Power and rectifier stations still run cubicles from an older generation. Their three-pole air circuit breakers are worn out, but the cubicle, busbars and control plug are sound. The stations need a replacement air circuit breaker in a frame that stands in the old one's place with no work on the bars. One fitter must be able to draw the breaker out for test and service. It must not move while closed. It must close and open remotely and by hand, give adjustable overload protection, and clear a short circuit even when the control supply is dead.

It stands indoors at up to 40 °C in a locked cubicle, which gives the touch protection. We expect to make 500 a year. We are a low-voltage switchgear maker with machining, moulding, winding, sheet-metal, copper and welding shops, and regional suppliers for castings, forgings, extrusions, springs, sintering, plating, electronics and catalogue parts.

| Target or limit | Value |
|---|---|
| Rating | 1600 A, 220 V DC, three poles |
| Breaking capacity | 100 kA |
| Terminal temperature rise (IEC 60947-2) | 80 K at most |
| Impulse withstand | 8 kV |
| Frame, fixed by the cubicle | 580 wide, 740 deep, 730 high |
| Room to the closed door | 120 mm ahead of the frame |
| Mass | 210 kg at most |
| Floor bolts, given | twelve M10, two rows 544 apart, at 30, 120 and 245 either side of mid-depth |
| Rear bars, given | six upright bar ends 100 wide, ending 90 behind the frame; pitch 125; centres 147 and 569 above the floor; four 13.5 holes, 20 and 60 from the end, 50 across |
| Effort to push in or draw out | 250 N a hand at most |
| Isolating gap at test | 15 mm or more |
| Remote close or open | within 2 s |
| Control supply, given | 220 V DC on two feeds, round 45-pin plug; 5 A at most on each |
| Auxiliary contacts | 4 make, 4 break |

## Design

**What the old cubicle dictates**

The outline, floor bolts and six bar ends are fixed, but the space between them is mine. I put a compact moulded breaker, 406 x 316 x 154, on rollers in a cassette. The cassette hangs in an open frame of the old outline, and copper behind it carries each pole to the old bars.

Three load cases size most of it:

- **Continuous current.** A 100 x 12 bar carries 1600 / 1200 = 1.3 A/mm². The worst bolted section is the link's three-hole row: (120 − 3 x 13.5) x 10 = 795 mm², or 2.0 A/mm².
- **Short circuit.** At 100 kA, terminals 125 apart push each other with 2 x 10⁻⁷ x 100 000² / 0.125 = 16 kN/m.
- **Racking.** I allow 1200 N to push twelve sprung finger clusters onto six blades. This is an estimate to be tested.

**The main choices**

| Choice | Taken | Alternative | Why it loses |
|---|---|---|---|
| Racking | two fork levers on the front axles | a screw under the case | It would push at least 158 below mid-height: 1200 N x 0.158 m = 190 N m of tilt, or 1.8 kN on axles 106 apart |
| Closing | springs thrown past centre | contacts driven straight by the operator | Its half turn takes about a second, so the tips would creep together under arc |
| Operator | two magnets and a one-way clutch | geared motor | About 25 rev/min needs some 120:1 from a 3000 rev/min motor in a 55 deep housing, and a self-locking gear would block the hand knob |
| Moving contact | six sprung fingers a pole | one solid arm | Repulsion goes with current squared, so six equal paths cut the total to a sixth |
| Rear copper | riser, link and terminal, bolted | one long bar | It would need bends in two planes; each of my pieces bends in one. The price is three joints at each end of a pole |

**Getting 1200 N out of two hands**

The axles run at z 358, midway between the blade rows, so the thrust does not tip the breaker. Each lever pivots 54 above them. With the breaker home the axle is 66.6 from the pivot, and the effective arm along the rail is 66.6² / 54 = 82 mm. Each hand therefore needs 600 N x 0.082 m = 49 N m, or about 165 N on a 300 pipe.

Sprung catches hold the breaker at 0, 50 and 80 mm. At 100 the knob would stand 134 forward, 14 too far for the door to close. Screwed stops end the travel at 162; without them the breaker rolls out onto a lifting table.

A rod keeps the breaker in its place while it is on. When the slider leaves OFF, the rod rises 12 and overlaps two cams by 11.5: behind them when connected, in a notch of each at test and in another when isolated. With plain cams a breaker closed at test could be moved. Between the places the rod can't rise, so there two humps on one of these cams turn the trip bar, and a breaker that is switched on between them trips as it moves.

**Contacts that snap and an arc that must die**

Each pole has four main fingers and two arcing fingers. The arcing fingers lean 2.2° ahead, so their tungsten-copper tips part last. After the main tips part, the crossbar opens a further 16.5°. Main tips 110 above its axis then stand about 30 away.

The arc runs into chutes of fifteen plates each. With horn and runner that makes 16 part arcs. At about 25 V each they give 400 V against a 220 V supply.

Two tension springs throw a toggle with 39 mm links, each of which stops 3° short of the straight line. A cradle carries the toggle's fixed end, and a half-shaft latch holds the cradle. Releasing it folds the toggle even if the handle is held on.

**Tripping with no supply**

A steel yoke round each lower conductor uses the main current as its single turn. Three armatures share one bar, held back by 17.5 N at 33 mm, or about 0.58 N m. I estimate 0.28 N m from each pole at 10 kA, so it picks up near 10 kA through two poles. A separate electronic unit with a sensor on each pole does the timed overload trip. Four dials set it; their ranges have to be laid down and tested.

**An operator in 55 mm of depth**

The slider needs about 250 N at a 30 mm crank throw, or 7.5 N m. The magnets give 2 x (120 − 17) N x 66 mm = 13.6 N m at the end of the stroke, where their return springs push hardest. Each stroke turns the crank 5.2°, so a half turn takes 35 strokes. The knob turns the same shaft by hand and has a 19 hexagon for a spanner.

**Materials and processes at 500 a year**

| Pieces | Material | Process and what it asks |
|---|---|---|
| Posts, stringers, uprights, ties | S235 angle 32 to 40 x 4 | sawn and drilled; gussets stay clear of the root radius |
| Cassette sides, rails, saddle | S235 | laser and bend |
| Control panel, front plate | DC01 | laser and bend |
| Racking forks, mechanism sides, upper links | S355 | laser cut; mechanism pivots reamed |
| Cradle, trip bar, crank shaft | 16MnCr5 | case hardened; working faces ground |
| Main springs | FDSiCr wire | coiled with reduced loops |
| Risers, links, terminals, conductors | ETP copper | bent with inside radius 12, drilled, tinned or silvered |
| Contact fingers, 18 | ETP copper | hot forged; 3° draft, tip seat milled |
| Contact tips | AgNi, tungsten-copper | pressed and sintered; plain blocks |
| Cluster fingers, 96; arc plates, 90 | copper; DC01 | stamped, at 45 000 a year or more each |
| Case, crossbar, armature bar | BMC | compression moulded; draft, moulded-in or pressed inserts |
| Blade beams, back, barriers | GPO-3 | milled or routed; no tool |
| Terminal beams | phenolic laminate | sawn and drilled |
| Slider | ductile iron | milled from cast bar |
| Operator cover; knob | bakelite; melamine | compression moulded |

Bought parts include the buttons, relays, connectors, switches, current sensors, roller clutches, trip-bar bearings, index plungers, braid and fasteners.

**Order of assembly**

1. Weld and plate the side frames. Join them with ties and bearers, and fit the wired panel.
2. Bolt in the cassette sides, back and blade beams.
3. Add terminal beams, blades, risers, links, barriers and braces.
4. Load the case base with yokes, sensors and conductors, then the crossbar with its mechanism, armatures and chutes. Close the cover.
5. Add clusters, saddle, trip unit, front plate and operator.
6. Roll the breaker in, then fit levers, cams, catches and rail stops.

**Check against the brief**

| Target | Verdict |
|---|---|
| 1600 A, 80 K rise | to be tested; estimated loss 450 W |
| 100 kA | to be tested; a terminal then bends at its beam bolts with 200 N m / 1872 mm³ = 107 MPa |
| 8 kV | to be tested; links pass 13 apart with a barrier between |
| Frame 580 x 740 x 730 | met by the steelwork; the cleat bolts end 15 behind it, and the stations must say whether the cubicle is clear there |
| 120 to the door | met when connected: the panel's tongue reaches 73 forward, the operator's cable about 93. Isolated, the knob stands 34 + 80 = 114 forward and the door locks; the cable's bow has to be tried there |
| 210 kg | 189 kg stated in the model; to be weighed |
| Floor bolts and rear bars | met: bolt rows 580 − 2 x 18 = 544 apart; bar centres 358 ± 211 = 147 and 569, pitch 105 + 20 = 125 |
| 250 N a hand | 165 N from the estimated thrust; to be tested |
| 15 mm gap at test | met: 22 with catch play |
| No movement while closed | met when connected, at test and when isolated: the rod meets the cams after 1.5, with 11.5 overlap. Missed elsewhere: switched on between two of these places, the breaker moves about 8 at most before it trips or the rod catches it. Drawn out past the isolated place it can be moved while closed, but the rod keeps it from going back in. The slider must be blocked at OFF outside the three places, unless the stations allow this movement |
| 2 s operation | 1.2 s at an assumed 30 strokes/s; to be tested |
| 5 A a feed | met: 2 x 220 V / 110 ohm = 4 A for the operator; both trip coils together take 3.6 A |
| Short-circuit trip without supply | provided from about 10 kA through two poles; pick-up to be tested |
| 4 + 4 auxiliary contacts | met: one block has 4 make and 4 break, wired to the control plug |

Weak spots, of which only the last is accepted:

- Without control supply the timed overload trip is lost. An overload could then set cables on fire, so a relay across the trip unit's feed must raise an alarm when that feed fails, and the breaker must be opened by its knob if nobody can watch the load. This alarm is still missed: the stations must say whether the old control plug has a wire to spare for it, and the relay's place and wiring on the control panel have to be worked out. The model below lacks this relay, and can't go to the shops before it has it.
- A fault through one pole alone must reach about 14 kA before the armatures trip it. With the supply dead, nothing clears a smaller one. The stations must give their least fault current; if it lies below the pick-up, the armature spring must be weaker.
- As the tips touch, the main springs should give the crossbar 66 N m against 51 needed. At the snap their loops see about 1140 MPa, and the wire bears 1400 under static load; the loops' fatigue life has still to be worked out.
- The stroke switch must be set on the bench.

design.py (build123d, millimetres) builds the pieces and their assembly, and ends with product, the parts list, where each made piece names the folder of its shop programs. Its other words: bodies: what moves as one, the first standing still; joins: how the copies of a body hold; joints: a tree, each at 0 in the pose drawn; stops: copies that meet at the end of a range; loops: pins that close a linkage; followers: pushed along until they touch; springs: their two ends; order: each copy with the way it comes from, and how far; show: about six seconds of the product at work; stands: false if it is held, hung or bolted down; mounted: what a wall, door or bench holds; along: threaded on before the wire is fixed; pushed: stays until it is moved on; yearly: how many are made in a year; spec: the ratings, loads, sizes and flows of such a product; drives: what moves each axis; tools: tool points with their payload; harnesses: wires and cables with their ends, holds and runs, cut to length. Part 1 of 6:

FILE: design.py
"""Draw-out three-pole 1600 A air circuit breaker in a retrofit frame, connected and switched off."""
import math
from collections import namedtuple

from build123d import *


SIDES = (-1, 1)
LEFT, RIGHT, FRONT, BACK, DOWN, UP = (-1, 0, 0), (1, 0, 0), (0, -1, 0), (0, 1, 0), (0, 0, -1), (0, 0, 1)
CLEAR = {3: 3.4, 4: 4.5, 5: 5.5, 6: 6.6, 8: 9, 10: 11, 12: 13.5}  # clearance holes
THREAD_PITCH = {3: 0.5, 4: 0.7, 5: 0.8, 6: 1, 8: 1.25, 10: 1.5}
SUNK_M6 = 13.5  # countersink for ISO 10642
DRAFT = 0.6
TIGHT, SNUG, GLUE = 0.03, 0.03, 0.12  # interference of a press fit, and play of a bonded seat in metal and in a moulding
INSERTS = {4: (5.6, 8), 5: (6.4, 10), 6: (8, 13), 8: (9.6, 14), 10: (12, 16)}  # hole and length of the brass inserts

# Frame
WIDTH, DEPTH, HEIGHT = 580, 740, 730
LEG, WALL, ROOT = 32, 4, 5  # rolled angle; what lies inside it keeps clear of its root radius
INSIDE = WIDTH / 2 - WALL
LEVEL = 358  # height of the rails and of the breaker's middle
GUSSET_T, GUSSET_LEG, GUSSET_SET, LIFT_HOLE, LIFT_AT = 4, 120, WALL + ROOT, 38, 57
TIE_HALF, TIE_BOLT_X = INSIDE - ROOT, 271
SILL_LEG, SILL_Z, SILL_BOLT_Z, SILL_TIES = 35, 8, 28, (-215, 75)
TOP_TIE_Y, TOP_BOLT_Y = 62, 80
REAR_LEG, REAR_BOLT_Z, REAR_BOLTS, REAR_HOLE = 40, 18, (173, 198, 223, 248), (17, 54)
FLOOR_HOLE_X, FLOOR_HOLES = 18, (30, 120, 245)
POST_TIES = (62, 508, 551)
UPRIGHT_Y, UPRIGHT_BOLT_X, UPRIGHT_SLOT, UPRIGHT_SLOTS = 368, 267, (9, 22), (-294, -167, 175, 305)
UPRIGHT_SCREWS, UPRIGHT_SCREW_Z = (386, 533), 18
BEARER_LEG, BEARER_Y, BEARER_HEEL, BEARER_BOLT = 40, UPRIGHT_Y + WALL, 79, 101
STAY_Y, STAY_W, STAY_T, STAY_KNEE, STAY_FOOT_X, STAY_BOLT_X = 133, 25, 3, 630, 250, 231

# Control panel
PANEL_T, PANEL_BOTTOM, PANEL_STEP, PANEL_BOLT_Z = 2, 575, 705, 607
SHIELD_T, PANEL_SCREWS, PANEL_SCREW_Z = 2, (-252, 0, 252), 714
SHELF_X, SHELF_W, SHELF_Z, SHELF_OUT, SHELF_LIP = -95, 92, 603, 77, 26
PANEL_TIES, PANEL_EARTH = (-160, -90), (-22, 630)
DROPPER, DROPPER_EARS, DROPPER_AT, DROPPER_OHMS = (86, 20, 40), 102, (180, 640), 3300  # the trip unit's dropping resistor
ROUND_Y, ROUND_D, ROUND_FLANGE, ROUND_HOLES, ROUND_BODY = -34, 66, 68, 54, 56
BUTTON_X, BUTTON_Z, BUTTON_HOLE, BUTTON_TRAVEL = -190, (665, 633), 22.3, 4  # 22 mm hole
RELAY_X, RELAY_Z, RELAY_PITCH, RELAY_DROP, RELAY_BLOCK, RELAY_EARS = 42, 638, 25, 5.5, (58, 42), 82
RELAY = (21, 27, 35)  # relay 14 blade
Plug = namedtuple("Plug", "w h deep hood_w hood_h hood_deep ears")
PANEL_PLUG, PANEL_PLUG_AT = Plug(22, 62, 18, 20, 50, 38, 72), (-241, 651)
DRIVE_PLUG, DRIVE_PLUG_AT = Plug(18, 40, 19, 14, 28, 28, 48), (122, 264)

# Cassette
SIDE_X, SIDE_T, SIDE_HALF, SIDE_NECK, SIDE_BOLT_X = 220, 4, 171, 75, 200
RAIL_TIP, RAIL_LENGTH, RAIL_H, RAIL_W, RAIL_T, RAIL_BOLT_Y, EARTH_Y = -68, 433, 48, 18, 3, 283, 342
AXLES, RAIL_STOP, RAIL_STOP_T, ROLLER_HEAD = (114, 220), 12, 10, 16
ROLLER_D, TRACK, AXLE_D, AXLE_X = 16, 16.4, 15, 216.6
RACK_AT, RACK_HUB, RACK_D, RACK_FLATS, RACK_SWING = (75, 412), 28, 16, 11, 106  # parked on their stops, the forks let both axles pass
STUB_D, STUB_SEAT, STUB_END, STUB_RISE = 19, 10, 84, 24
FORK_T, FORK_LENGTH, FORK_PLAY, FORK_STOP, FORK_STOP_D = 6, 84, 2.5, (-24, -2), 10
STOP_Y, STOP_LENGTH, STOP_HOLE, STOP_HOLE_Z = 42, 16, 9, 15
STOP_GAP = 1.2  # under the stub, so that the lever takes up all play and seats the rollers in the ends of their tracks
POSITIONS = (0, 50, 80)  # connected, test, disconnected; there the knob still clears the closed door
CATCH_AT, CATCH_PIN, CATCH_TRAVEL, CATCH_THREAD, CATCH_PITCH, CATCH_BOSS = (108, 320), 10, 5, 16, 1.5, (22, 15)
CATCH_SLOT, CATCH_RISE = 11.5, 1.5  # upright slots, so that the pins drop in at whatever height the rollers carry the breaker

# Racking interlock: the rod locks a breaker that is switched on in any of its positions, and the lever holds it tripped between them
CAM_T, CAM_NOSE, CAM_BOLTS, CAM_BOLT_Z = 6, (-28, 301), (-2, 50), 308  # the cassette's side reaches as far forward as the cam
LOCK_AT, LOCK_D, LOCK_END, LOCK_SLOT = (68, 264), 8, SIDE_X + 6, (250, 298)
LOCK_RISE, LOCK_PLAY, LOCK_SPRING_X, LOCK_STOP_X, LOCK_HOOK_Z = 12, 0.5, 80, 180, 330
TAPPET_D, TAPPET_LENGTH, TAPPET_LUG = 6, 35, (14, 18)
CAM_LAND, CAM_LIFT, CAM_HUMPS = 317, 8, ((1, 12, 32, 48), (52, 61, 69, 78))  # travels at which the lever begins to rise, is up, begins to fall and is down
SEESAW_AT, SEESAW_Y, SEESAW_T, SEESAW_PLAY, SEESAW_BORE, SEESAW_COLLAR = (-128, 323), 56, 4, 0.2, 10, 2
LOCK_PIVOT, LOCK_JOURNAL, LOCK_CLIP, LOCK_FINGER_X, LOCK_FINGER_T, LOCK_TOE_Z = (131, 262), 7, (5, 11, 0.7), -39.7, 4, 257

# Bars; heights count from LEVEL
PITCH = 135
POLES = (-PITCH, 0, PITCH)
BAR_W, BAR_T, BAR_R, BAR_HOLES = 100, 12, 12, 25  # 1200 mm2, like the links
BLADE_Z, BLADE_Y, BLADE_END, BLADE_LAP, BLADE_TIP, BLADE_BEVEL = 152, 277.5, 453, 428, 3, 25
BLADE_BEAM_Y, BLADE_BEAM, BLADE_BEAM_WEB, BLADE_BEAM_BOLTS = 329, (46, 54), 30, 11  # the web is what is left under a blade
BLADE_BEAM_TAPPED = 19  # leaves 10 of laminate between the earthed bolts' holes and the outer blades
BACK_W, BACK_BOLTS = 374, [(s * PITCH / 2, t * BEARER_BOLT) for s in SIDES for t in SIDES]
BACK_T = BEARER_Y - BLADE_BEAM_Y - BLADE_BEAM[0] / 2
LINK_W, LINK_T, LINK_Z, LINK_Y, LINK_DEEP, LINK_HOLES = 120, 10, 231, 485, 125, (30, 20)
BEAM_PITCH, BEAM_Y, BEAM = 105, 672, (28, 40)
BARRIER_X, BARRIER_T, BARRIER_BOLT = 76.5, 4, 80
BRACE, BRACE_Z = (256, 20, 40), 72  # above and below each row of terminals
CLEAT_W, CLEAT_H, CLEAT_Y, CLEAT_FLOOR, CLEAT_BOLT = 54, 32, 647, 10, 20
TERMINAL_Z, TERMINAL_END, OUTER_LAP, MIDDLE_LAP = LINK_Z - LINK_HOLES[1], 830, 68, -27
CLUSTER_Y, CLUSTER_FINGER, CLUSTER_PITCH, CAGE_T, CAGE_X, LEAF_T = 268, 8, 8.1, 1.5, 22, 0.8
CLUSTER_NOTCH, CLUSTER_CONTACTS, LEAF_DIP = (2, 5.2), (-19.5, 29.5), 4.6  # a finger wipes 11 on its blade, and follows it 3 up or down

# Breaker case
CASE_W, CASE_H, CASE_FRONT, SPLIT, CASE_BACK, CASE_WALL = 406, 316, 86, 153, 240, 8
ROOM_W, ROOM_H, END_PLAY = 122, 300, 0.8
LAPS, LAP_W, LAP_H = ((255, 269), (327, 389), (434, 476), (496, 506)), 4, 5  # tongues on the pole walls, which keep arc gas from crossing
GROUP = 31  # two contact groups and two chutes a pole
GROUPS = [x + s * GROUP for x in POLES for s in SIDES]
VENT_W, VENT_DEEP = 33, 12
CASE_SCREWS = [(s * x, z) for s in SIDES for x, z in ((PITCH / 2, -110), (PITCH / 2, 64), (PITCH / 2, 128), (195, -76), (195, 42))]
CASE_INSERT = [(8, 0), (8, -10), (7, -10.5), (7, -15), (8, -15.5), (8, -19), (0, -19)]  # the case screws' moulded-in inserts
CASE_THREAD = 14
POCKET_Y, LEAD_AT, BUSH_D, BUSH_LENGTH, LEAD_D = 130, (108, 236), 18, 17, 12
PRISE_SLOT, PRISE_W, PRISE_DEEP = ((102, 219), (124, 219)), 6, 7
POCKET = [(185, 222), (162, 222), (144, 243), (87, 243), (87, 226), (76, 226), (76, 360), (185, 360)]
UNDER_POCKET = [(79, 208), (192, 208), (192, 215), (158, 215), (140, 236), (93, 236), (93, 220), (79, 220)]
LID, LID_T, LID_SCREWS = (74.5, 188.5, 216, 374), 2, ((112, 237), (130, 366))
AUX, AUX_Z, AUX_EARS, AUX_STROKE = (76, 36, 44), 318, 86, 5
HOOD_Y, HOOD_Z, HOOD_HALF, HOOD_WALL, HANDLE_SLOT = 64.5, (298, 414.5), 37, 3.5, (35, 303, 399)
SADDLE_T, SADDLE_Z, SADDLE_X, SADDLE_FRONT = 3, (-50, 44), 206.5, 96
WIPER_Z, WIPER_W, WIPER_T, WIPER_SCREWS = -16, 18, 0.8, (168, 184)  # the wipers pass between the catches and the parked forks
SHUNT_LEAD_Z, SUPPLY_LEAD_Z, SENSOR_LEAD_Z, UNIT_LEAD_AT, UNIT_LEAD_D = 282, 232, 214, (0, 132), 20
UNIT_LEADS, LEAD_NOTCH, SEAL_T = (150, 90, 30, 230, 300), 4.8, 6  # where the sensors', the supply's and the coil's leads lie round the entry
SADDLE_SCREWS = [(s * x, z) for s in SIDES for x, z in ((PITCH / 2, 0), (194, -76), (194, 42))]
PLATE_Y, PLATE_T, PLATE_Z, PLATE_FLANGE = 36, 3, (218, 514), 44
PLATE_BOLTS, FOOT_BOLTS = [(s * PITCH / 2, 503) for s in SIDES], [(s * PITCH, 229) for s in SIDES]
PLATE_SCREW = (-190, 254)
GRIP_X, GRIP_Z, GRIP_SPAN, GRIP_OUT, GRIP_D, GRIP_R = 157, 409, 114, 40, 10, 15
UNIT_W, UNIT_Y, UNIT_Z, UNIT_H, UNIT_FACE_H, UNIT_FACE_T, UNIT_DEEP = 148, 93, 181, 36, 62, 3, 56
DIALS, DIAL_Z, DIAL_D, DIAL_SWING = (-20, 2, 24, 46), -3, 8, 120
BOARD, BOARD_T, BOARD_SEAT, BOARD_SCREWS = (122, 28), 1.6, 9, ((-31, 9), (13, -9.5), (56, -9))
BOARD_PLUGS = {"J1": (-55, 6.7), "J2": (-55, -6.7), "J3": (-9, -0.5), "J4": (13, -0.5), "J5": (35, -0.5), "J6": (-20, 8)}  # supply, release coil, sensors, feed
TRIMMER_D, TRIMMER_H, ROTOR_D, ROTOR_HEX = 10.3, 4.5, 6, 3
UNIT_SCREWS, UNIT_FIXING = [(-67, 7), (67, 12)], [(s * PITCH / 2, 34) for s in SIDES]

# Contacts as (y, z), where the main tips just touch
BAR_AXIS, FINGER_AXIS, JOURNAL, FINGER_PIN, FINGER_PIN_LENGTH, BAR_PLAY = (188, 310), (207, 336), 28, 8, 119, 1.2
BAR_CORE, BAR_CORE_LENGTH, BAR_TOP, EAR_T = 16, 380, 17, 12.8  # a square steel core takes the torque out to the outer poles
SET_SCREW, SET_SCREW_LENGTH = 5, 5
OPEN, WIPE = 16.5, 1.6  # degrees of the crossbar
ARCING_LEAD = 2.2  # degrees that an arcing finger leans ahead: the main tips are 4 apart when the arcing tips part
FINGER_T, MAIN_W, ARCING_W, MAIN_OFFSET = 14, 14, 12, 13.5
MAIN_Z, ARCING_Z, TIP_H, MAIN_TIP_T, ARCING_TIP_T = 420, 442, 12, 3, 3.5
UPPER_Y, UPPER_END, UPPER_SCREWS, TONGUE_GAP = 220, 408, (440, 470), 10
LOWER_Y, LOWER_END, LOWER_SCREW, BRAID_PLATE_T, BRAID_PLATE_H, BRAID_SCREW_X = 200, 272, 261, 12, 25, 21
BRAID, BRAID_R, BRAID_RISE, BRAID_END = 12, 10, 80, 326  # 95 mm2 of copper in a square; six to a pole carry 2.8 A/mm2
BUFFER_Z, BUFFER_T, BUFFER_LENGTH, BUFFER_TONGUE = (415, 429), 10, 118, 15
LEDGE_Z, ROOM_TOP = (412, 422), 429  # the buffers' seat in the cover, and the slot above it
SENSOR_Z, SENSOR = 237, (118, 38, 22)
SPRING_Y, SPRING_FLOOR, HEEL_Z = 187, 321.5, 338.5
CHUTE_Y, CHUTE_Z, CHUTE_W, CHUTE_H, CHEEK_T = 94.3, 466, 48, 64, 2
ARC_PLATES, ARC_PLATE_T, ARC_TAB, ARC_HEAD = [139 + 5 * k for k in range(15)], 2, 12, (1, 14)
HORN_Y, HORN_TIP, RUNNER_T = 134, (158, 441), 3
SCREEN_Y, SCREEN_Z, SCREEN_LENGTH, SCREEN_T = 114, 28, 34, 2
BAFFLE_Y, BAFFLE_LENGTH, GAS_BARRIER, GAS_BARRIER_Y = 175.5, 88, (118, 20, 8), 211
PARTITION, PARTITION_AT, PARTITION_LEAN, PARTITION_SLOT = (120.6, 2, 56), (161.4, 410.5), 21.5, (21, 19)

# Instantaneous release, worked by the main current alone: it picks up at about 10 kA through two poles
ARMATURE_AXIS, ARMATURE_JOURNAL, ARMATURE_SWING, ARMATURE_FRONT, ARMATURE_SEAT, ARMATURE_T = (160, 228), 14, 15, 5, 8, 5
ARMATURE_EAR, ARMATURE_WEB, ARMATURE_SCREWS, HAMMER_T, HAMMER_FOOT = (14, 41), 18, [(s * 18, 1) for s in SIDES], 7, 34
POLE_YOKE, POLE_YOKE_X, RESIDUAL_GAP = (4, 25), 56, 0.2

# Toggle mechanism as (y, z)
CRADLE_AXIS, TOGGLE_AXIS, LEVER_AXIS = (161, 380), (121, 361), (153, 351)
TOGGLE_LINK, TOGGLE_T, PIN, KNEE_PIN_HALF = 39, 3, 6, 24
KNEE_SHORT = 3  # degrees short of straight when closed; of the handle's 42 degrees, the toggle snaps shut at 29 and open at 10
KICKER_SLOPE, KICKER_LAND = 16, 9  # a horn on the upper links strikes the reset pin in a trip, and folds the toggle
SHOULDER_R, SHOULDER_FRONT = 15, 5  # on the upper links: with welded contacts it stops the reset pin, so the knob stays 44 degrees or more from OFF and the truck locked
CRADLE_RAMP, CRADLE_SPUR_PLAY = (7.5, 38), 0.8  # the reset pin climbs the ramp, clear of the shoulder
CRADLE_T, CRADLE_TAIL, CRADLE_HUB, CRADLE_SWING, LATCH_ANGLE = 5, 71, 18, 29, 242
LATCH_PLAY = 1  # degrees that the handle at OFF pushes the cradle past its latch
TRIP_D, TRIP_SWING, TRIP_HALF, TRIP_PUSH, TRIP_PULL, TRIP_HOOK_Z = 10, 26, 59, 20, 18, 362
TRIP_BEARING, TRIP_GROUND, TRIP_FLAT, TRIP_TAB, LOCK_NOSE = (19, 5), TRIP_D - 0.05, 1.5, (7.5, -13), 2
LATCH_W, LATCH_TILT = 8, -7.5  # it lets go after 7 of the 11 degrees that a release turns it
MECH_X, MECH_T, MECH_FEET, MECH_FOOT, MECH_TIE = 32, 3, (281, 401), 18, (136, 284)
LEVER_X, LEVER_BRIDGE, LEVER_SPRING, RESET_PIN, HANDLE_LENGTH, HANDLE_BALL, HANDLE_SCREW_X = 28, 58, (76, 180), (118, 376), 83, 14, 7
MAIN_SPRING_X, TRIP_HUB_X, ANCHOR_D, TIE_D = 17, MECH_X + TRIP_BEARING[1] + 0.3, 8, 10
RIVET_D, RIVET_HEAD, BRIDGE_Z, RESET_CLIP = 5.9, (8.5, 1.5), (-12, 5.5), (7, 14, 0.9)

# Operator
DRIVE_Z, DRIVE_W, DRIVE_SPAN, DRIVE_FRONT, DRIVE_BASE_T = 336, 214, (-103, 109), -22, 3
DRIVE_Y = PLATE_Y - DRIVE_BASE_T
KNOB_D, COVER_LUGS, COVER_BOSSES = 60, [(s * 101.5, 104.5) for s in SIDES], [(s * 99, -95) for s in SIDES]
COVER_WALL, COVER_LUG_T, COVER_STEP = 3, 5, 88
SHAFT_D, SHAFT_HEX, CLUTCH_D, THROW, CRANK_Y, CRANK_T = 16, 13, 22, 30, 43.3, 6
SLIDER_T, SLIDER_Z, JAW, JAW_REACH, SLOT_DEEP = 12, (-16, 31), (30, 8), 25, 9
SHUTTER_T, SHUTTER_LAP, SHUTTER_SCREW_X = 1.5, 4, 41
ROCKER_Y, HOUSING_Y, ROCKER_ARM, ROCKER_HUB, ROCKER_W, ROCKER_T = 0.7, 17, 66, 32, 16, 5
ROD_X, ROD_Y, ROD_D, ROD_Z, ROD_BRACKET_T = 49, 56, 8, (281, 401), 3
Magnet = namedtuple("Magnet", "t length width height coil bore neck pin stroke spring screw groove clip_t nose socket cushion")
DRIVE_MAGNET = Magnet(4, 52, 40, 26, 34, 16, 13, 8, 6, 22, 4, 6, 0.7, 20, 14, 3.6)
TRIP_MAGNET = Magnet(2, 34, 24, 14.2, 21, 10, 7, 3, 4, 14, 3, 2.3, 0.6, 7.5, 8, 0)
CORE_NOSE, MAGNET_PIN_Z, RELEASE_OHMS, RELEASE_AMPS, MAGNET_AMPS = 1.5, 14, 122, 1.8, 2
LIMIT, LIMIT_OFFSET, LIMIT_NOSE, LIMIT_STROKE = (28, 10, 18), -8, 9, 6
LIMIT_HOLES = [(LIMIT_OFFSET + s * 11, -14.5) for s in SIDES]
HUB_D, LOBE_W, KNOB_Y, KNOB_PIN_Y = 26, 8, ROCKER_Y - 0.3, -11.6
LOBE_LIFT, LOBE, LOBE_RAMP = 2, (-72, 80), 16  # the knob throws the cam switch 4 degrees before each dead centre
CAM_SWITCH_AT = (0, -5, DRIVE_Z + HUB_D / 2 + LIMIT_NOSE - 0.3)
STROKE_SWITCH_AT = (-58, ROCKER_Y + 13.5, DRIVE_Z - 4 - LIMIT_NOSE)  # the rocker gives it 5.2 for its differential travel of 3
STROKE_SLOTS, STROKE_SET = [(LIMIT_OFFSET + s * 10, -35) for s in SIDES], 1.5  # its bracket is set up or down until it opens 1 before the stroke ends
DRIVE_EARTH = (96, 20)
BLOCK, BLOCK_EARS, SUPPRESSOR_AT, CUT_OUT_AT = (36, 18, 22), 46, (58, 88), (-58, -88)

# Springs
Coil = namedtuple("Coil", "wire outer turns free")
LOCK_SPRING = Coil(0.9, 11, 28.25, 45)  # 4 to 7 N
MAGNET_SPRING = Coil(1.2, 18.8, 3.5, 31)  # 10 to 17 N
RELEASE_SPRING = Coil(0.8, 11.8, 5, 16)  # 1.3 to 3.8 N
ARMATURE_SPRING = Coil(1.25, 19.5, 5, 52)  # 17.5 to 25 N: 0.58 N m at rest, where each pole pulls with 0.28 N m at 10 kA
CONTACT_SPRING = Coil(1.6, 10.4, 5.5, 23.5)  # 116 N at the heel, 28 to 31 N at the tip
ARCING_SPRING = Coil(1.6, 10.4, 5.5, 21.5)  # 80 N at the heel, 15 to 21 N at the tip
MAIN_SPRING = Coil(3.8, 21, 11, 73)  # close wound, 46 over the coils; 480 N each when closed, 140 N when tripped; as the tips touch they give the crossbar 66 N m against its 51
MAIN_EYE = 16  # at the snap point, 730 N bend these smaller loops with 1140 MPa; the oil-tempered wire bears 1400
TRIP_BAR_SPRING = Coil(0.6, 8, 36, 38)  # 0.9 to 1.6 N
GROOVE_D, GROOVE_W, HOOK_WEB = 4.5, 2, 3  # what the loops hang on
KNEE_GROOVE, ANCHOR_GROOVE, MAIN_GROOVE_W = 5, 7, 4.3


def polar(origin, radius, angle):
    return origin[0] + radius * math.cos(math.radians(angle)), origin[1] + radius * math.sin(math.radians(angle))


def heading(a, b):
    return math.degrees(math.atan2(b[1] - a[1], b[0] - a[0]))


def swung(point, about, angle):
    return polar(about, math.dist(point, about), heading(about, point) + angle)


def seen_from(origin, *points):
    return [(p[0] - origin[0], p[1] - origin[1], *p[2:]) for p in points]


def knee_for(ear, pivot):
    spread = math.degrees(math.acos(math.dist(pivot, ear) / 2 / TOGGLE_LINK))
    return polar(pivot, TOGGLE_LINK, heading(pivot, ear) - spread)


def loops_over(coil, a, a_across, b, b_across):
    """The ends of a tension spring that is hooked over pins at a and b."""
    return polar(a, (a_across + coil.wire) / 2, heading(b, a)), polar(b, (b_across + coil.wire) / 2, heading(a, b))


O = (0, 0)
EAR_CLOSED = polar(swung(TOGGLE_AXIS, CRADLE_AXIS, -LATCH_PLAY), 2 * TOGGLE_LINK * math.cos(math.radians(KNEE_SHORT)), 0)
EAR, EAR_OPEN = swung(EAR_CLOSED, BAR_AXIS, WIPE), swung(EAR_CLOSED, BAR_AXIS, WIPE + OPEN)
KNEE, KNEE_CLOSED = knee_for(EAR_OPEN, TOGGLE_AXIS), polar(TOGGLE_AXIS, TOGGLE_LINK, LATCH_PLAY - KNEE_SHORT)
TOGGLE_SWING = heading(TOGGLE_AXIS, KNEE_CLOSED) - heading(TOGGLE_AXIS, KNEE)
TRIPPED_AXIS = swung(TOGGLE_AXIS, CRADLE_AXIS, -CRADLE_SWING)
TOGGLE_TRIPPED = heading(TRIPPED_AXIS, knee_for(EAR_OPEN, TRIPPED_AXIS)) - heading(TOGGLE_AXIS, KNEE) + CRADLE_SWING
HANDLE_SWING = math.degrees(math.asin(THROW / HANDLE_LENGTH))
SPRING_PIN, RESET_PIN_ON = polar(LEVER_AXIS, *LEVER_SPRING), swung(RESET_PIN, LEVER_AXIS, -2 * HANDLE_SWING)
KICKER = polar(swung(*seen_from(TRIPPED_AXIS, RESET_PIN_ON), O, -heading(TRIPPED_AXIS, knee_for(EAR_OPEN, TRIPPED_AXIS))), ANCHOR_D / 2, KICKER_SLOPE - 90)
TRIP_AXIS = polar(CRADLE_AXIS, CRADLE_TAIL + 1, LATCH_ANGLE)
BITE = LATCH_ANGLE + LATCH_PLAY + math.degrees(math.acos((CRADLE_TAIL ** 2 + (CRADLE_TAIL + 1) ** 2 - (TRIP_D / 2) ** 2) / (2 * CRADLE_TAIL * (CRADLE_TAIL + 1))))
LATCH_FACE = polar(CRADLE_AXIS, CRADLE_TAIL - 7, BITE + 0.5), polar(CRADLE_AXIS, CRADLE_TAIL, BITE)
TRIP_MAGNET_AT = (TRIP_AXIS[0] - TRIP_PUSH, TRIP_AXIS[1] - 3 - TRIP_MAGNET.nose)
RELEASE_X = MECH_X + MECH_T + TRIP_MAGNET.height
BRAID_FOOT = (LOWER_Y - BRAID_PLATE_T, LOWER_SCREW + BRAID_PLATE_H / 2)
LOWER_SEAT, ARMATURE_SPRING_Y = LOWER_Y + BAR_T + POLE_YOKE[0], (ARMATURE_AXIS[0] - 4.5, BRAID_FOOT[0] - 2)
AUX_TIP = BAR_AXIS[0] - JOURNAL / 2 / math.cos(math.radians(OPEN)) - (AUX_Z + 3 - BAR_AXIS[1]) * math.tan(math.radians(OPEN))
ROCKER_SWING = math.degrees(math.atan(DRIVE_MAGNET.stroke / 2 / ROCKER_ARM))
MAGNET_Z = DRIVE_MAGNET.stroke / 2 + MAGNET_PIN_Z
MAGNET_SCREWS = [(s * ROCKER_ARM + t * DRIVE_MAGNET.width / 4, -s * (MAGNET_Z + DRIVE_MAGNET.length / 2)) for s in SIDES for t in SIDES]
BLOCK_SCREWS = [(x + s * BLOCK_EARS / 2, z) for x, z in (SUPPRESSOR_AT, CUT_OUT_AT) for s in SIDES]
STROKE_SCREWS = [(STROKE_SWITCH_AT[0] + x, STROKE_SWITCH_AT[2] + z - DRIVE_Z) for x, z in STROKE_SLOTS]
SHUTTER_SCREWS = [(s * SHUTTER_SCREW_X, LEVER_AXIS[1] - DRIVE_Z) for s in SIDES]
RAMPS = [(polar(O, HUB_D / 2, end + s * LOBE_RAMP), polar(O, HUB_D / 2 + LOBE_LIFT, end)) for s, end in zip(SIDES, LOBE)]
CAM_PRESSED = DRIVE_Z + LIMIT_NOSE - CAM_SWITCH_AT[2] + RAMPS[1][0][1] + (1.6 - RAMPS[1][0][0]) * math.tan(math.radians(heading(*RAMPS[1])))
TRAVEL = AXLES[0] - ROLLER_HEAD / 2 - RAIL_STOP - RAIL_TIP
FORK_LEAN = heading(RACK_AT, (AXLES[0], LEVEL)) + math.degrees(math.asin(FORK_PLAY / 2 / math.dist(RACK_AT, (AXLES[0], LEVEL))))  # its front prong bears on the axle
FORK_STOP_AT = polar(RACK_AT, math.hypot(*FORK_STOP), heading(O, FORK_STOP) + FORK_LEAN - RACK_SWING)
CATCH_X = SADDLE_X - SADDLE_T + CATCH_TRAVEL
CAM_X = SIDE_X - SIDE_T - CAM_T / 2
SEESAW_SEAT, SEESAW_GAP = SEESAW_Y - SEESAW_T / 2 - SEESAW_PLAY, SEESAW_T + 2 * SEESAW_PLAY
SEESAW_SWING = math.degrees(math.asin((CAM_LIFT + LOCK_PLAY) / (CAM_X - CAM_T / 2 + SEESAW_AT[0])))
LOCK_FINGER_SWING = SEESAW_SWING * (LOCK_FINGER_X + LOCK_FINGER_T - SEESAW_AT[0]) / (LOCK_PIVOT[0] - SEESAW_Y - SEESAW_T)
SEAL_Z = UNIT_Z + UNIT_H / 2
TRIP_SPRING_X = (TRIP_HUB_X + TRIP_HALF) / 2
MAIN_LOOPS = loops_over(MAIN_SPRING, KNEE, KNEE_GROOVE, SPRING_PIN, ANCHOR_GROOVE)
LOCK_LOOPS = loops_over(LOCK_SPRING, LOCK_AT, LOCK_D, (LOCK_AT[0], LOCK_HOOK_Z), GROOVE_D)
TRIP_LOOPS = loops_over(TRIP_BAR_SPRING, (TRIP_AXIS[0] + TRIP_PULL, TRIP_AXIS[1] + 3 - HOOK_WEB / 2), HOOK_WEB + 0.7, (TRIP_AXIS[0] + TRIP_PULL, TRIP_HOOK_Z), GROOVE_D)
SOLENOID_SCREWS = [(TRIP_MAGNET_AT[0] + t * TRIP_MAGNET.width / 4, TRIP_MAGNET_AT[1] - TRIP_MAGNET.length / 2) for t in SIDES]


# ---------------------------------------------------------------- sketches and features
# A sketch across "x" is drawn in (y, z), across "y" in (x, z), across "z" in (x, y).

def outline(*corners):
    """A polygon; a third number rounds that corner."""
    stations = []
    for k, corner in enumerate(corners):
        here = Vector(*corner[:2])
        if len(corner) == 2:
            stations.append([here])
            continue
        a, b = ((Vector(*corners[n % len(corners)][:2]) - here).normalized() for n in (k - 1, k + 1))
        half, r = math.radians(a.get_angle(b)) / 2, corner[2]
        stations.append([here + a * (r / math.tan(half)), here + (a + b).normalized() * (r / math.sin(half) - r), here + b * (r / math.tan(half))])
    edges = []
    for this, following in zip(stations, stations[1:] + stations[:1]):
        if len(this) == 3:
            edges.append(Edge.make_three_point_arc(*this))
        if (this[-1] - following[0]).length > 1e-6:
            edges.append(Edge.make_line(this[-1], following[0]))
    face = Face(Wire(edges))
    return face if face.normal_at().Z > 0 else outline(*corners[::-1])


def span(u0, u1, v0, v1, r=0):
    return outline(*[(u, v, r) if r else (u, v) for u, v in ((u0, v0), (u1, v0), (u1, v1), (u0, v1))])


def rect(w, h, at=O, r=0):
    return span(at[0] - w / 2, at[0] + w / 2, at[1] - h / 2, at[1] + h / 2, r)


def disc(d, at=O):
    return Face(Wire.make_circle(d / 2, Plane((*at, 0))))


def hexagon(flats):
    return outline(*[polar(O, flats / math.sqrt(3), 60 * k) for k in range(6)])


def slot(d, a, b):
    way = heading(a, b)
    ends = [[polar(p, d / 2, way + turn + k * 90) for k in range(3)] for p, turn in ((b, -90), (a, 90))]
    return Face(Wire([Edge.make_three_point_arc(*ends[0]), Edge.make_line(ends[0][2], ends[1][0]),
                      Edge.make_three_point_arc(*ends[1]), Edge.make_line(ends[1][2], ends[0][0])]))


def flatted(d, flats):
    """A shaft's section with two flats."""
    return (disc(d) & rect(d + 2, flats)).face()


def bent(t, r, *path):
    """The section of sheet t thick along a middle line, with inside radius r."""
    ways = [heading(a, b) for a, b in zip(path, path[1:])]
    skins = []
    for side in SIDES:
        skin = [polar(path[0], side * t / 2, ways[0] + 90)]
        for corner, before, after in zip(path[1:], ways, ways[1:]):
            turn = (after - before + 180) % 360 - 180
            skin.append((*polar(corner, side * t / 2 / math.cos(math.radians(turn / 2)), before + turn / 2 + 90), r if turn * side > 0 else r + t))
        skins.append(skin + [polar(path[-1], side * t / 2, ways[-1] + 90)])
    return outline(*skins[0], *skins[1][::-1])


def pad(across, start, end, *sketches, taper=0, mode=Mode.ADD):
    """Extrudes sketches from start to end; with a taper they narrow toward the end."""
    plane, sense = {"x": (Plane.YZ, 1), "y": (Plane.XZ, -1), "z": (Plane.XY, 1)}[across]
    plane, amount = plane.offset(sense * start), sense * (end - start)
    if not taper:
        return extrude([plane * s for s in sketches], amount, dir=plane.z_dir, mode=mode)
    drafted = [extrude(s, abs(amount), taper=taper, mode=Mode.PRIVATE) for s in sketches]
    return add([plane * (s if amount > 0 else s.mirror(Plane.XY)) for s in drafted], mode=mode)


def cut(across, start, end, *sketches, taper=0):
    pad(across, start, end, *sketches, taper=taper, mode=Mode.SUBTRACT)


def drill(across, start, end, d, *centres):
    cut(across, start, end, *[disc(d, at) for at in centres])


def sunk_holes(across, *centres):
    """For countersunk screws M6, through a leg of an angle from its outside."""
    drill(across, 0, WALL, CLEAR[6], *centres)
    cut(across, 0, WALL, *[disc(SUNK_M6, at) for at in centres], taper=45)


def insert_holes(face, floor, size, *centres, play=0):
    cut("y", face, floor, *[disc(INSERTS[size][0] + play, at) for at in centres], taper=DRAFT)


def lathe(*profile):
    """Revolves a profile of (diameter, z) about z."""
    revolve(Plane.XZ * outline(*[(p[0] / 2, *p[1:]) for p in profile]), Axis.Z)


def make_sleeve(outside, bore, length):
    with BuildPart() as sleeve:
        lathe((bore, 0), (outside, 0), (outside, length), (bore, length))
    return sleeve.part


def make_spring(coil, fitted):
    return make_sleeve(coil.outer, coil.outer - 2 * coil.wire, fitted)


def make_tension_spring(coil, fitted, eye=None):
    """The coils as a tube, with a loop at each end that is drawn as far as the middle of its wire; eye: across a loop that is smaller than the coils."""
    w, bore = coil.wire, coil.outer - 2 * coil.wire
    eye, neck = (eye, (coil.free - (coil.turns + 1) * w) / 2) if eye else (coil.outer, coil.outer - w)
    centre = (eye - w) / 2
    with BuildPart() as loop:
        pad("y", -w / 2, w / 2, disc(eye, (0, centre)), span(-eye / 2, eye / 2, centre, neck))
        cut("y", -w, w, slot(eye - 2 * w, (0, centre), (0, neck)), span(-neck, neck, -w, 0))
    with BuildPart() as spring:
        lathe((bore, neck), (coil.outer, neck), (coil.outer, fitted - neck), (bore, fitted - neck))
        add([loop.part, Pos(0, 0, fitted) * Rot(180, 0, 360 * coil.turns) * loop.part])
    return spring.part


def make_pin(d, length):
    lead = min(d / 10, 1)
    with BuildPart() as pin:
        lathe((0, 0), (d - 2 * lead, 0), (d, lead), (d, length - lead), (d - 2 * lead, length), (0, length))
    return pin.part


# ---------------------------------------------------------------- frame

def angle(leg):
    return outline(O, (leg, 0), (leg, WALL), (WALL, WALL), (WALL, leg), (0, leg))


def mitred_angle(length):
    pad("z", -length / 2, length / 2, angle(LEG))
    cut("x", 0, LEG, *[outline((0, s * length / 2), (LEG, s * length / 2), (LEG, s * (length / 2 - LEG))) for s in SIDES])


def make_front_post(side):
    with BuildPart() as post:
        mitred_angle(HEIGHT)
        sunk_holes("y", *[(WIDTH / 2 - TIE_BOLT_X, z - HEIGHT / 2) for z in (SILL_BOLT_Z, PANEL_BOLT_Z)])
        if side < 0:
            drill("y", 0, WALL, 5, *[(12, z - HEIGHT / 2) for z in POST_TIES], (23, POST_TIES[1] - HEIGHT / 2))  # for cable ties
        else:
            drill("x", 0, WALL, 5, *[(19, z - HEIGHT / 2) for z in (274, 284, 336, 361, 371)])
            mirror(about=Plane.YZ, mode=Mode.REPLACE)
    return post.part


def make_rear_post():
    with BuildPart() as post:
        mitred_angle(HEIGHT)
        drill("y", 0, WALL, CLEAR[8], *[(REAR_HOLE[0], s * (HEIGHT / 2 - REAR_HOLE[1])) for s in SIDES])
    return post.part


def make_bottom_stringer(side):
    with BuildPart() as stringer:
        mitred_angle(DEPTH)
        drill("y", 0, WALL, CLEAR[10], *[(FLOOR_HOLE_X, s * z) for s in SIDES for z in FLOOR_HOLES])  # to the cubicle's floor
        sunk_holes("x", *[(UPRIGHT_SCREW_Z, side * (y - DEPTH / 2)) for y in UPRIGHT_SCREWS])
    return stringer.part


def make_top_stringer(side):
    with BuildPart() as stringer:
        mitred_angle(DEPTH)
        sunk_holes("y", (WIDTH / 2 - TIE_BOLT_X, side * (DEPTH / 2 - TOP_BOLT_Y)))
        sunk_holes("x", *[(UPRIGHT_SCREW_Z, side * (DEPTH / 2 - y)) for y in UPRIGHT_SCREWS])
    return stringer.part


def make_upright(side):
    x = INSIDE - UPRIGHT_BOLT_X
    with BuildPart() as upright:
        pad("z", GUSSET_SET - LEVEL, HEIGHT - GUSSET_SET - LEVEL, angle(LEG))
        drill("x", 0, WALL, CLEAR[6], *[(UPRIGHT_SCREWS[0] - UPRIGHT_Y, z - LEVEL) for z in (UPRIGHT_SCREW_Z, HEIGHT - UPRIGHT_SCREW_Z)])
        drill("y", 0, WALL, CLEAR[10], *[(x, z) for z in (-193, -BEARER_BOLT, BEARER_BOLT, 196)])
        cut("y", 0, WALL, *[rect(*UPRIGHT_SLOT, (x, z), UPRIGHT_SLOT[0] / 2) for z in UPRIGHT_SLOTS])
        if side > 0:
            mirror(about=Plane.YZ, mode=Mode.REPLACE)
    return upright.part


def make_corner_gusset():
    with BuildPart() as gusset:  # butt welded, flush with the frame's side
        pad("z", -GUSSET_T / 2, GUSSET_T / 2, outline((LEG, LEG), (GUSSET_LEG, LEG), (GUSSET_LEG, 38), (38, GUSSET_LEG), (LEG, GUSSET_LEG)))
        drill("z", -GUSSET_T, GUSSET_T, LIFT_HOLE, (LIFT_AT, LIFT_AT))  # for a sling's hook
    return gusset.part


def make_upright_gusset():
    with BuildPart() as gusset:
        pad("z", -GUSSET_T / 2, GUSSET_T / 2, outline((0, GUSSET_SET), (145, GUSSET_SET), (145, LEG), (0, 104)))
        drill("z", -GUSSET_T, GUSSET_T, CLEAR[6], (UPRIGHT_SCREWS[1] - UPRIGHT_Y - LEG, UPRIGHT_SCREW_Z))
    return gusset.part


def make_rear_gusset():
    with BuildPart() as gusset:
        pad("z", -GUSSET_T / 2, GUSSET_T / 2, outline((GUSSET_SET, GUSSET_SET), (130, GUSSET_SET), (130, LEG), (GUSSET_SET, 76)))
        drill("z", -GUSSET_T, GUSSET_T, CLEAR[6], *[(WIDTH / 2 - x, REAR_BOLT_Z) for x in REAR_BOLTS])
        drill("z", -GUSSET_T, GUSSET_T, CLEAR[8], REAR_HOLE)
    return gusset.part


def make_rail_stay():
    foot, top = LEVEL + RAIL_H / 2, INSIDE - STAY_T / 2
    with BuildPart() as stay:
        path = seen_from((STAY_BOLT_X, foot), (SIDE_X + 2, foot + STAY_T / 2), (STAY_FOOT_X, foot + STAY_T / 2), (top, STAY_KNEE), (top, HEIGHT - 8))
        pad("y", -STAY_W / 2, STAY_W / 2, bent(STAY_T, STAY_T, *path))
        drill("z", 0, STAY_T, CLEAR[5], O)
    return stay.part


def make_front_sill():
    with BuildPart() as sill:
        pad("x", -TIE_HALF, TIE_HALF, angle(SILL_LEG))
        drill("y", 0, WALL, CLEAR[6], *[(s * TIE_BOLT_X, SILL_BOLT_Z - SILL_Z) for s in SIDES])
        drill("y", 0, WALL, 5, *[(x, 18) for x in SILL_TIES])  # for cable ties
    return sill.part


def make_top_tie():
    with BuildPart() as tie:
        pad("x", -TIE_HALF, TIE_HALF, angle(LEG))
        drill("z", 0, WALL, CLEAR[6], *[(s * TIE_BOLT_X, TOP_BOLT_Y - TOP_TIE_Y) for s in SIDES])
        drill("y", 0, WALL, CLEAR[6], *[(x, HEIGHT - WALL - PANEL_SCREW_Z) for x in PANEL_SCREWS])
    return tie.part


def make_rear_tie():
    half = WIDTH / 2 - LEG - 0.5
    with BuildPart() as tie:
        pad("x", -half, half, angle(REAR_LEG))
        drill("y", 0, WALL, CLEAR[6], *[(s * x, REAR_BOLT_Z) for s in SIDES for x in REAR_BOLTS])
        drill("y", 0, WALL, CLEAR[6], *[(k * BEAM_PITCH + CLEAT_BOLT, REAR_BOLT_Z) for k in (-1, 0, 1)])
    return tie.part


def make_cassette_bearer():
    with BuildPart() as bearer:
        pad("x", WALL + ROOT - INSIDE, INSIDE - WALL - ROOT, angle(BEARER_LEG))
        for x, size in ((UPRIGHT_BOLT_X, 10), (SIDE_BOLT_X, 8), (PITCH / 2, 8)):
            drill("y", 0, WALL, CLEAR[size], *[(s * x, BEARER_BOLT - BEARER_HEEL) for s in SIDES])
    return bearer.part


# ---------------------------------------------------------------- control panel

def make_control_panel():
    t, datum = PANEL_T, (0, PANEL_BOTTOM)
    step, back, shelf = PANEL_STEP - PANEL_BOTTOM - t / 2, TOP_TIE_Y - SHIELD_T - WALL, SHELF_Z - PANEL_BOTTOM - t / 2
    left, right = SHELF_X - SHELF_W / 2, SHELF_X + SHELF_W / 2
    with BuildPart() as panel:
        pad("x", -TIE_HALF, TIE_HALF, bent(t, t, (t / 2, 0), (t / 2, step), (back - t / 2, step), (back - t / 2, HEIGHT - WALL - 0.5 - PANEL_BOTTOM)))
        # the shelf is a tongue, cut out of the face and folded forward
        cut("y", 0, 3 * t, span(left - t, right + t, shelf - 1.5 * t, step + t), *[rect(t, 2 * t, (x, shelf - 1.5 * t)) for x in (left - t / 2, right + t / 2)])
        lip = shelf + t / 2 - SHELF_LIP
        pad("x", left, right, bent(t, t, (t / 2, shelf - 3 * t), (t / 2, shelf), (t / 2 - SHELF_OUT, shelf), (t / 2 - SHELF_OUT, lip)))
        fillet(panel.edges().filter_by(Axis.Y).filter_by(lambda e: e.center().Y < t - SHELF_OUT and e.center().Z < lip + 1), 6)
        drill("z", shelf - t, shelf + t, ROUND_BODY + 0.5, (SHELF_X, ROUND_Y - WALL))
        drill("z", shelf - t, shelf + t, 3, *[(SHELF_X + a * ROUND_HOLES / 2, ROUND_Y - WALL + b * ROUND_HOLES / 2) for a in SIDES for b in SIDES])
        buttons = seen_from(datum, *[(BUTTON_X, z) for z in BUTTON_Z])
        relays, plug = seen_from(datum, (RELAY_X, RELAY_Z), PANEL_PLUG_AT)
        drill("y", 0, t, BUTTON_HOLE, *buttons)
        cut("y", 0, t, *[rect(4, 3.2, (x - 11, z)) for x, z in buttons])  # key notches
        cut("y", 0, t, rect(RELAY_BLOCK[0] + 0.6, RELAY_BLOCK[1] + 0.6, relays), rect(PANEL_PLUG.w + 0.6, PANEL_PLUG.h + 0.6, plug))
        drill("y", 0, t, CLEAR[4], *[(relays[0] + s * RELAY_EARS / 2, relays[1]) for s in SIDES])
        drill("y", 0, t, 3, *[(plug[0], plug[1] + s * PANEL_PLUG.ears / 2) for s in SIDES])
        drill("y", 0, t, CLEAR[6], *seen_from(datum, *[(s * TIE_BOLT_X, PANEL_BOLT_Z) for s in SIDES]))
        drill("y", 0, t, 4, *[(x, 16) for x in PANEL_TIES])  # for cable ties
        drill("y", back - t, back, CLEAR[6], *seen_from(datum, *[(x, PANEL_SCREW_Z) for x in PANEL_SCREWS]))
    return panel.part


def make_panel_shield():
    with BuildPart() as shield:  # keeps arc gas off the panel's wiring
        pad("y", 0, SHIELD_T, span(-TIE_HALF, TIE_HALF, PANEL_BOTTOM - PANEL_SCREW_Z, 11, 2))
        drill("y", 0, SHIELD_T, CLEAR[6], *[(x, 0) for x in PANEL_SCREWS])
    return shield.part


def make_round_connector():
    with BuildPart() as socket:
        pad("z", 0, 3, rect(ROUND_FLANGE, ROUND_FLANGE, r=6))
        lathe((0, -20), (ROUND_BODY, -20), (ROUND_BODY, 3), (ROUND_D - 3, 3), (ROUND_D - 3, 6), (ROUND_D, 7), (ROUND_D, 20), (ROUND_D - 2, 21), (ROUND_D - 6, 21), (ROUND_D - 6, 8), (0, 8))
        pad("z", 8, 19, *[disc(2.5, polar(O, r, 360 * k / n)) for r, n in ((8, 8), (16.5, 15), (25, 22)) for k in range(n)])
        drill("z", 0, 3, CLEAR[3], *[(a * ROUND_HOLES / 2, b * ROUND_HOLES / 2) for a in SIDES for b in SIDES])
    return socket.part


def make_plug_socket(size, flange_y):
    with BuildPart() as socket:
        pad("y", -size.deep, flange_y + 3, rect(size.w, size.h, r=1.5))
        pad("y", flange_y, flange_y + 3, rect(size.w, size.ears + 8, r=1.5))
        cut("y", -size.deep, 10 - size.deep, rect(size.hood_w - 4, size.hood_h - 4))
        drill("y", flange_y, flange_y + 3, CLEAR[3], *[(0, s * size.ears / 2) for s in SIDES])
    return socket.part


def make_plug_hood(size):
    with BuildPart() as hood:
        pad("y", -size.hood_deep, 0, rect(size.hood_w, size.hood_h, r=1.5))
        chamfer(hood.faces().sort_by(Axis.Y)[0].edges(), 1)
        pad("y", 0, 10, rect(size.hood_w - 3.96, size.hood_h - 4))  # the contacts grip
        pad("z", -size.hood_h / 2 - 6, -size.hood_h / 2, disc(size.hood_w - 1, (0, -size.hood_deep / 2 - 2)))  # cable clamp
    return hood.part


def make_relay_socket():
    with BuildPart() as socket:
        pad("y", -9, 26, rect(*RELAY_BLOCK, r=1))
        pad("y", PANEL_T, PANEL_T + 3, rect(RELAY_EARS + 12, 16, r=3))
        cut("y", -9, 9, *[rect(RELAY[0] - 0.04, RELAY[1], (s * RELAY_PITCH / 2, -RELAY_DROP)) for s in SIDES])
        drill("y", -9, -5, 5, *[(6.6 * (k - 3.5), 14.5) for k in range(8)])  # terminal screws
        drill("y", PANEL_T, PANEL_T + 3, CLEAR[4], *[(s * RELAY_EARS / 2, 0) for s in SIDES])
    return socket.part


def make_relay():
    with BuildPart() as relay:
        pad("y", -RELAY[2], 0, rect(*RELAY[:2]))
        chamfer(relay.faces().sort_by(Axis.Y)[0].edges(), 0.8)
        pad("y", -RELAY[2] - 1.2, -RELAY[2], rect(10, 4, (1, 9), 1))  # test tab
        drill("y", -RELAY[2], 1 - RELAY[2], 3, (-6, -9))  # lamp
    return relay.part


def make_button_barrel():
    with BuildPart() as barrel:  # 22 mm device
        lathe((0, -18), (22, -18), (22, 0), (29.5, 0), (29.5, 8.8), (25.1, 11), (22.8, 11), (22.8, 1), (0, 1))
        pad("z", -1.6, 0, rect(3, 2.4, (0, 11)))
    return barrel.part


def make_button_cap():
    with BuildPart() as cap:
        lathe((0, 1 + BUTTON_TRAVEL), (22.5, 1 + BUTTON_TRAVEL), (22.5, 11, 0.8), (0, 11))
    return cap.part


def make_button_nut():
    with BuildPart() as nut:
        pad("z", -PANEL_T - 5, -PANEL_T, disc(28))
        cut("z", -PANEL_T - 5, -PANEL_T, disc(22.1), *[disc(2, polar(O, 14, 30 * k + 15)) for k in range(12)])
    return nut.part


def make_button_block():
    with BuildPart() as block:
        pad("z", -24, -14, rect(30, 40, r=2))
        drill("z", -18, -14, 22.1, O)
        pad("z", -52, -24, *[rect(9.6, 38, (s * 10, 0)) for s in SIDES])
        drill("z", -52, -50, 6.6, *[(s * 10, t * 14) for s in SIDES for t in SIDES])  # terminal screws
    return block.part

# ---------------------------------------------------------------- cassette

def make_cassette_side(side):
    t, rear = SIDE_T, BEARER_Y - 2 * SIDE_T
    with BuildPart() as plate:
        pad("x", -t, 0, outline((CAM_NOSE[0], -RAIL_H / 2), (CAM_NOSE[0], CAM_NOSE[1] - LEVEL, 3), (30, -SIDE_NECK, 10), (190, -SIDE_NECK, 10), (298, -SIDE_HALF, 6), (rear, -SIDE_HALF), (rear, SIDE_HALF),
                                (298, SIDE_HALF, 6), (190, SIDE_NECK, 10), (58, SIDE_NECK, 8), (58, RAIL_H / 2), (STOP_Y, RAIL_H / 2), (STOP_Y, -RAIL_H / 2)))
        pad("z", -125, 125, bent(t, t, (-t / 2, rear - t), (-t / 2, BEARER_Y - t / 2), (-32, BEARER_Y - t / 2)))
        cut("x", -t, 0, slot(TRACK + 1, (STOP_Y - 5, 0), (AXLES[1], 0)))
        drill("y", BEARER_Y - t, BEARER_Y, CLEAR[8], *[(SIDE_BOLT_X - SIDE_X, s * BEARER_BOLT) for s in SIDES])
        drill("x", -t, 0, 28, *[(281, s * 114) for s in SIDES])
        drill("x", -t, 0, 7, *[(350, s * z) for s in SIDES for z in (50, 103)])
        drill("x", -t, 0, RACK_D, (RACK_AT[0], RACK_AT[1] - LEVEL))
        drill("x", -t, 0, CATCH_BOSS[0], (CATCH_AT[0], CATCH_AT[1] - LEVEL))
        drill("x", -t, 0, 6, (FORK_STOP_AT[0], FORK_STOP_AT[1] - LEVEL))
        drill("x", -t, 0, CLEAR[6], (RAIL_BOLT_Y, 0), *[(y, CAM_BOLT_Z - LEVEL) for y in CAM_BOLTS],
              *[(BLADE_BEAM_Y + a * BLADE_BEAM_BOLTS, b * BLADE_Z) for a in SIDES for b in SIDES])
        if side < 0:
            mirror(about=Plane.YZ, mode=Mode.REPLACE)
    return plate.part


def make_rail():
    z, play = (RAIL_H - RAIL_T) / 2, (TRACK - ROLLER_D) / 2
    with BuildPart() as rail:
        pad("y", 0, RAIL_LENGTH, bent(RAIL_T, RAIL_T, (RAIL_W, z), (RAIL_T / 2, z), (RAIL_T / 2, -z), (RAIL_W, -z)))
        cut("x", 0, RAIL_T, slot(TRACK, (-TRACK, 0), (AXLES[1] - play - RAIL_TIP, 0)))  # open in front; its end stops the rear roller
        drill("x", 0, RAIL_T, CLEAR[6], (RAIL_BOLT_Y - RAIL_TIP, 0))
        drill("z", -RAIL_H, RAIL_H, 5, *[(STAY_BOLT_X - SIDE_X, y - RAIL_TIP) for y in (-45, 35, STAY_Y)])
        drill("z", -RAIL_H, RAIL_H, CLEAR[5], (RAIL_W - RAIL_STOP / 2, RAIL_STOP / 2))
    return rail.part


def make_rail_end():
    with BuildPart() as end:
        pad("y", -RAIL_T, 0, span(-2, RAIL_W, -RAIL_H / 2, RAIL_H / 2, 4))
    return end.part


def make_rail_stop():
    half = RAIL_H / 2 - RAIL_T
    with BuildPart() as stop:  # screwed between the flanges; with it and the rail's end off, the breaker rolls out onto a lifting table
        pad("z", -half, half, rect(RAIL_STOP_T, RAIL_STOP))
        for s in SIDES:
            drill("z", s * half, s * (half - 12), 5, O)
    return stop.part


def make_earth_boss():
    with BuildPart() as boss:  # tapped for a lug M8
        lathe((8, 0), (22, 0), (22, 14), (20, 15), (8, 15))
    return boss.part


def make_catch_boss():
    d, length = CATCH_BOSS
    seat = SIDE_X - CATCH_X
    with BuildPart() as boss:  # carries the catch close up to the saddle
        lathe((CATCH_THREAD, 0), (d - 1.1, 0), (d - 0.1, 0.5), (d - 0.1, seat), (d + 4, seat), (d + 4, length), (CATCH_THREAD, length))
    return boss.part


def make_catch_body():
    with BuildPart() as body:
        lathe((0, 0), (CATCH_THREAD, 0), (CATCH_THREAD, 1 - CATCH_BOSS[1]), (CATCH_THREAD - 2, -CATCH_BOSS[1]), (0, -CATCH_BOSS[1]))
        pad("z", 0, 8, hexagon(19))
        drill("z", -CATCH_BOSS[1], 8, CATCH_PIN + 0.06, O)
    return body.part


def make_catch_pin():
    tip = -CATCH_BOSS[1] - CATCH_TRAVEL
    with BuildPart() as pin:  # with its knob
        lathe((0, tip), (CATCH_PIN - 1.2, tip), (CATCH_PIN, tip + 0.6), (CATCH_PIN, 8.3), (17, 8.3), (15, 20, 4), (25, 24, 2), (25, 30, 3), (0, 30))
    return pin.part


def make_lever_stop():
    top = RACK_AT[1] + (RACK_AT[0] - STOP_Y - STOP_LENGTH) * math.tan(math.radians(STUB_RISE)) - STUB_D / 2 / math.cos(math.radians(STUB_RISE)) - LEVEL - RAIL_H / 2
    with BuildPart() as stop:
        pad("y", -STOP_LENGTH / 2, STOP_LENGTH / 2, span(-RAIL_W / 2, RAIL_W / 2, 0, round(top - STOP_GAP, 1)))
        drill("y", -STOP_LENGTH, STOP_LENGTH, STOP_HOLE, (0, STOP_HOLE_Z))  # for a lock's grooved pin, which the side bolt keeps in
        drill("x", 0, RAIL_W, 6, (0, STOP_HOLE_Z))
    return stop.part


def make_racking_hub():
    fork = -SIDE_T - 0.8
    groove, end = fork - FORK_T - 0.1, fork - FORK_T - 3.4
    with BuildPart() as hub:
        lathe((0, end), (RACK_D - 0.1, end), (RACK_D - 0.1, groove - 1.35), (12, groove - 1.35), (12, groove), (RACK_D - 0.1, groove),
              (RACK_D - 0.1, 0), (RACK_HUB, 0), (RACK_HUB, 19), (RACK_HUB - 2, 20), (0, 20))
        cut("z", 0, 20, span(STUB_SEAT, RACK_HUB, -RACK_HUB, RACK_HUB))  # seat of the stub
        cut("z", end, fork, *[rect(RACK_D, 4, (0, s * (RACK_FLATS / 2 + 1.9))) for s in SIDES])
    return hub.part
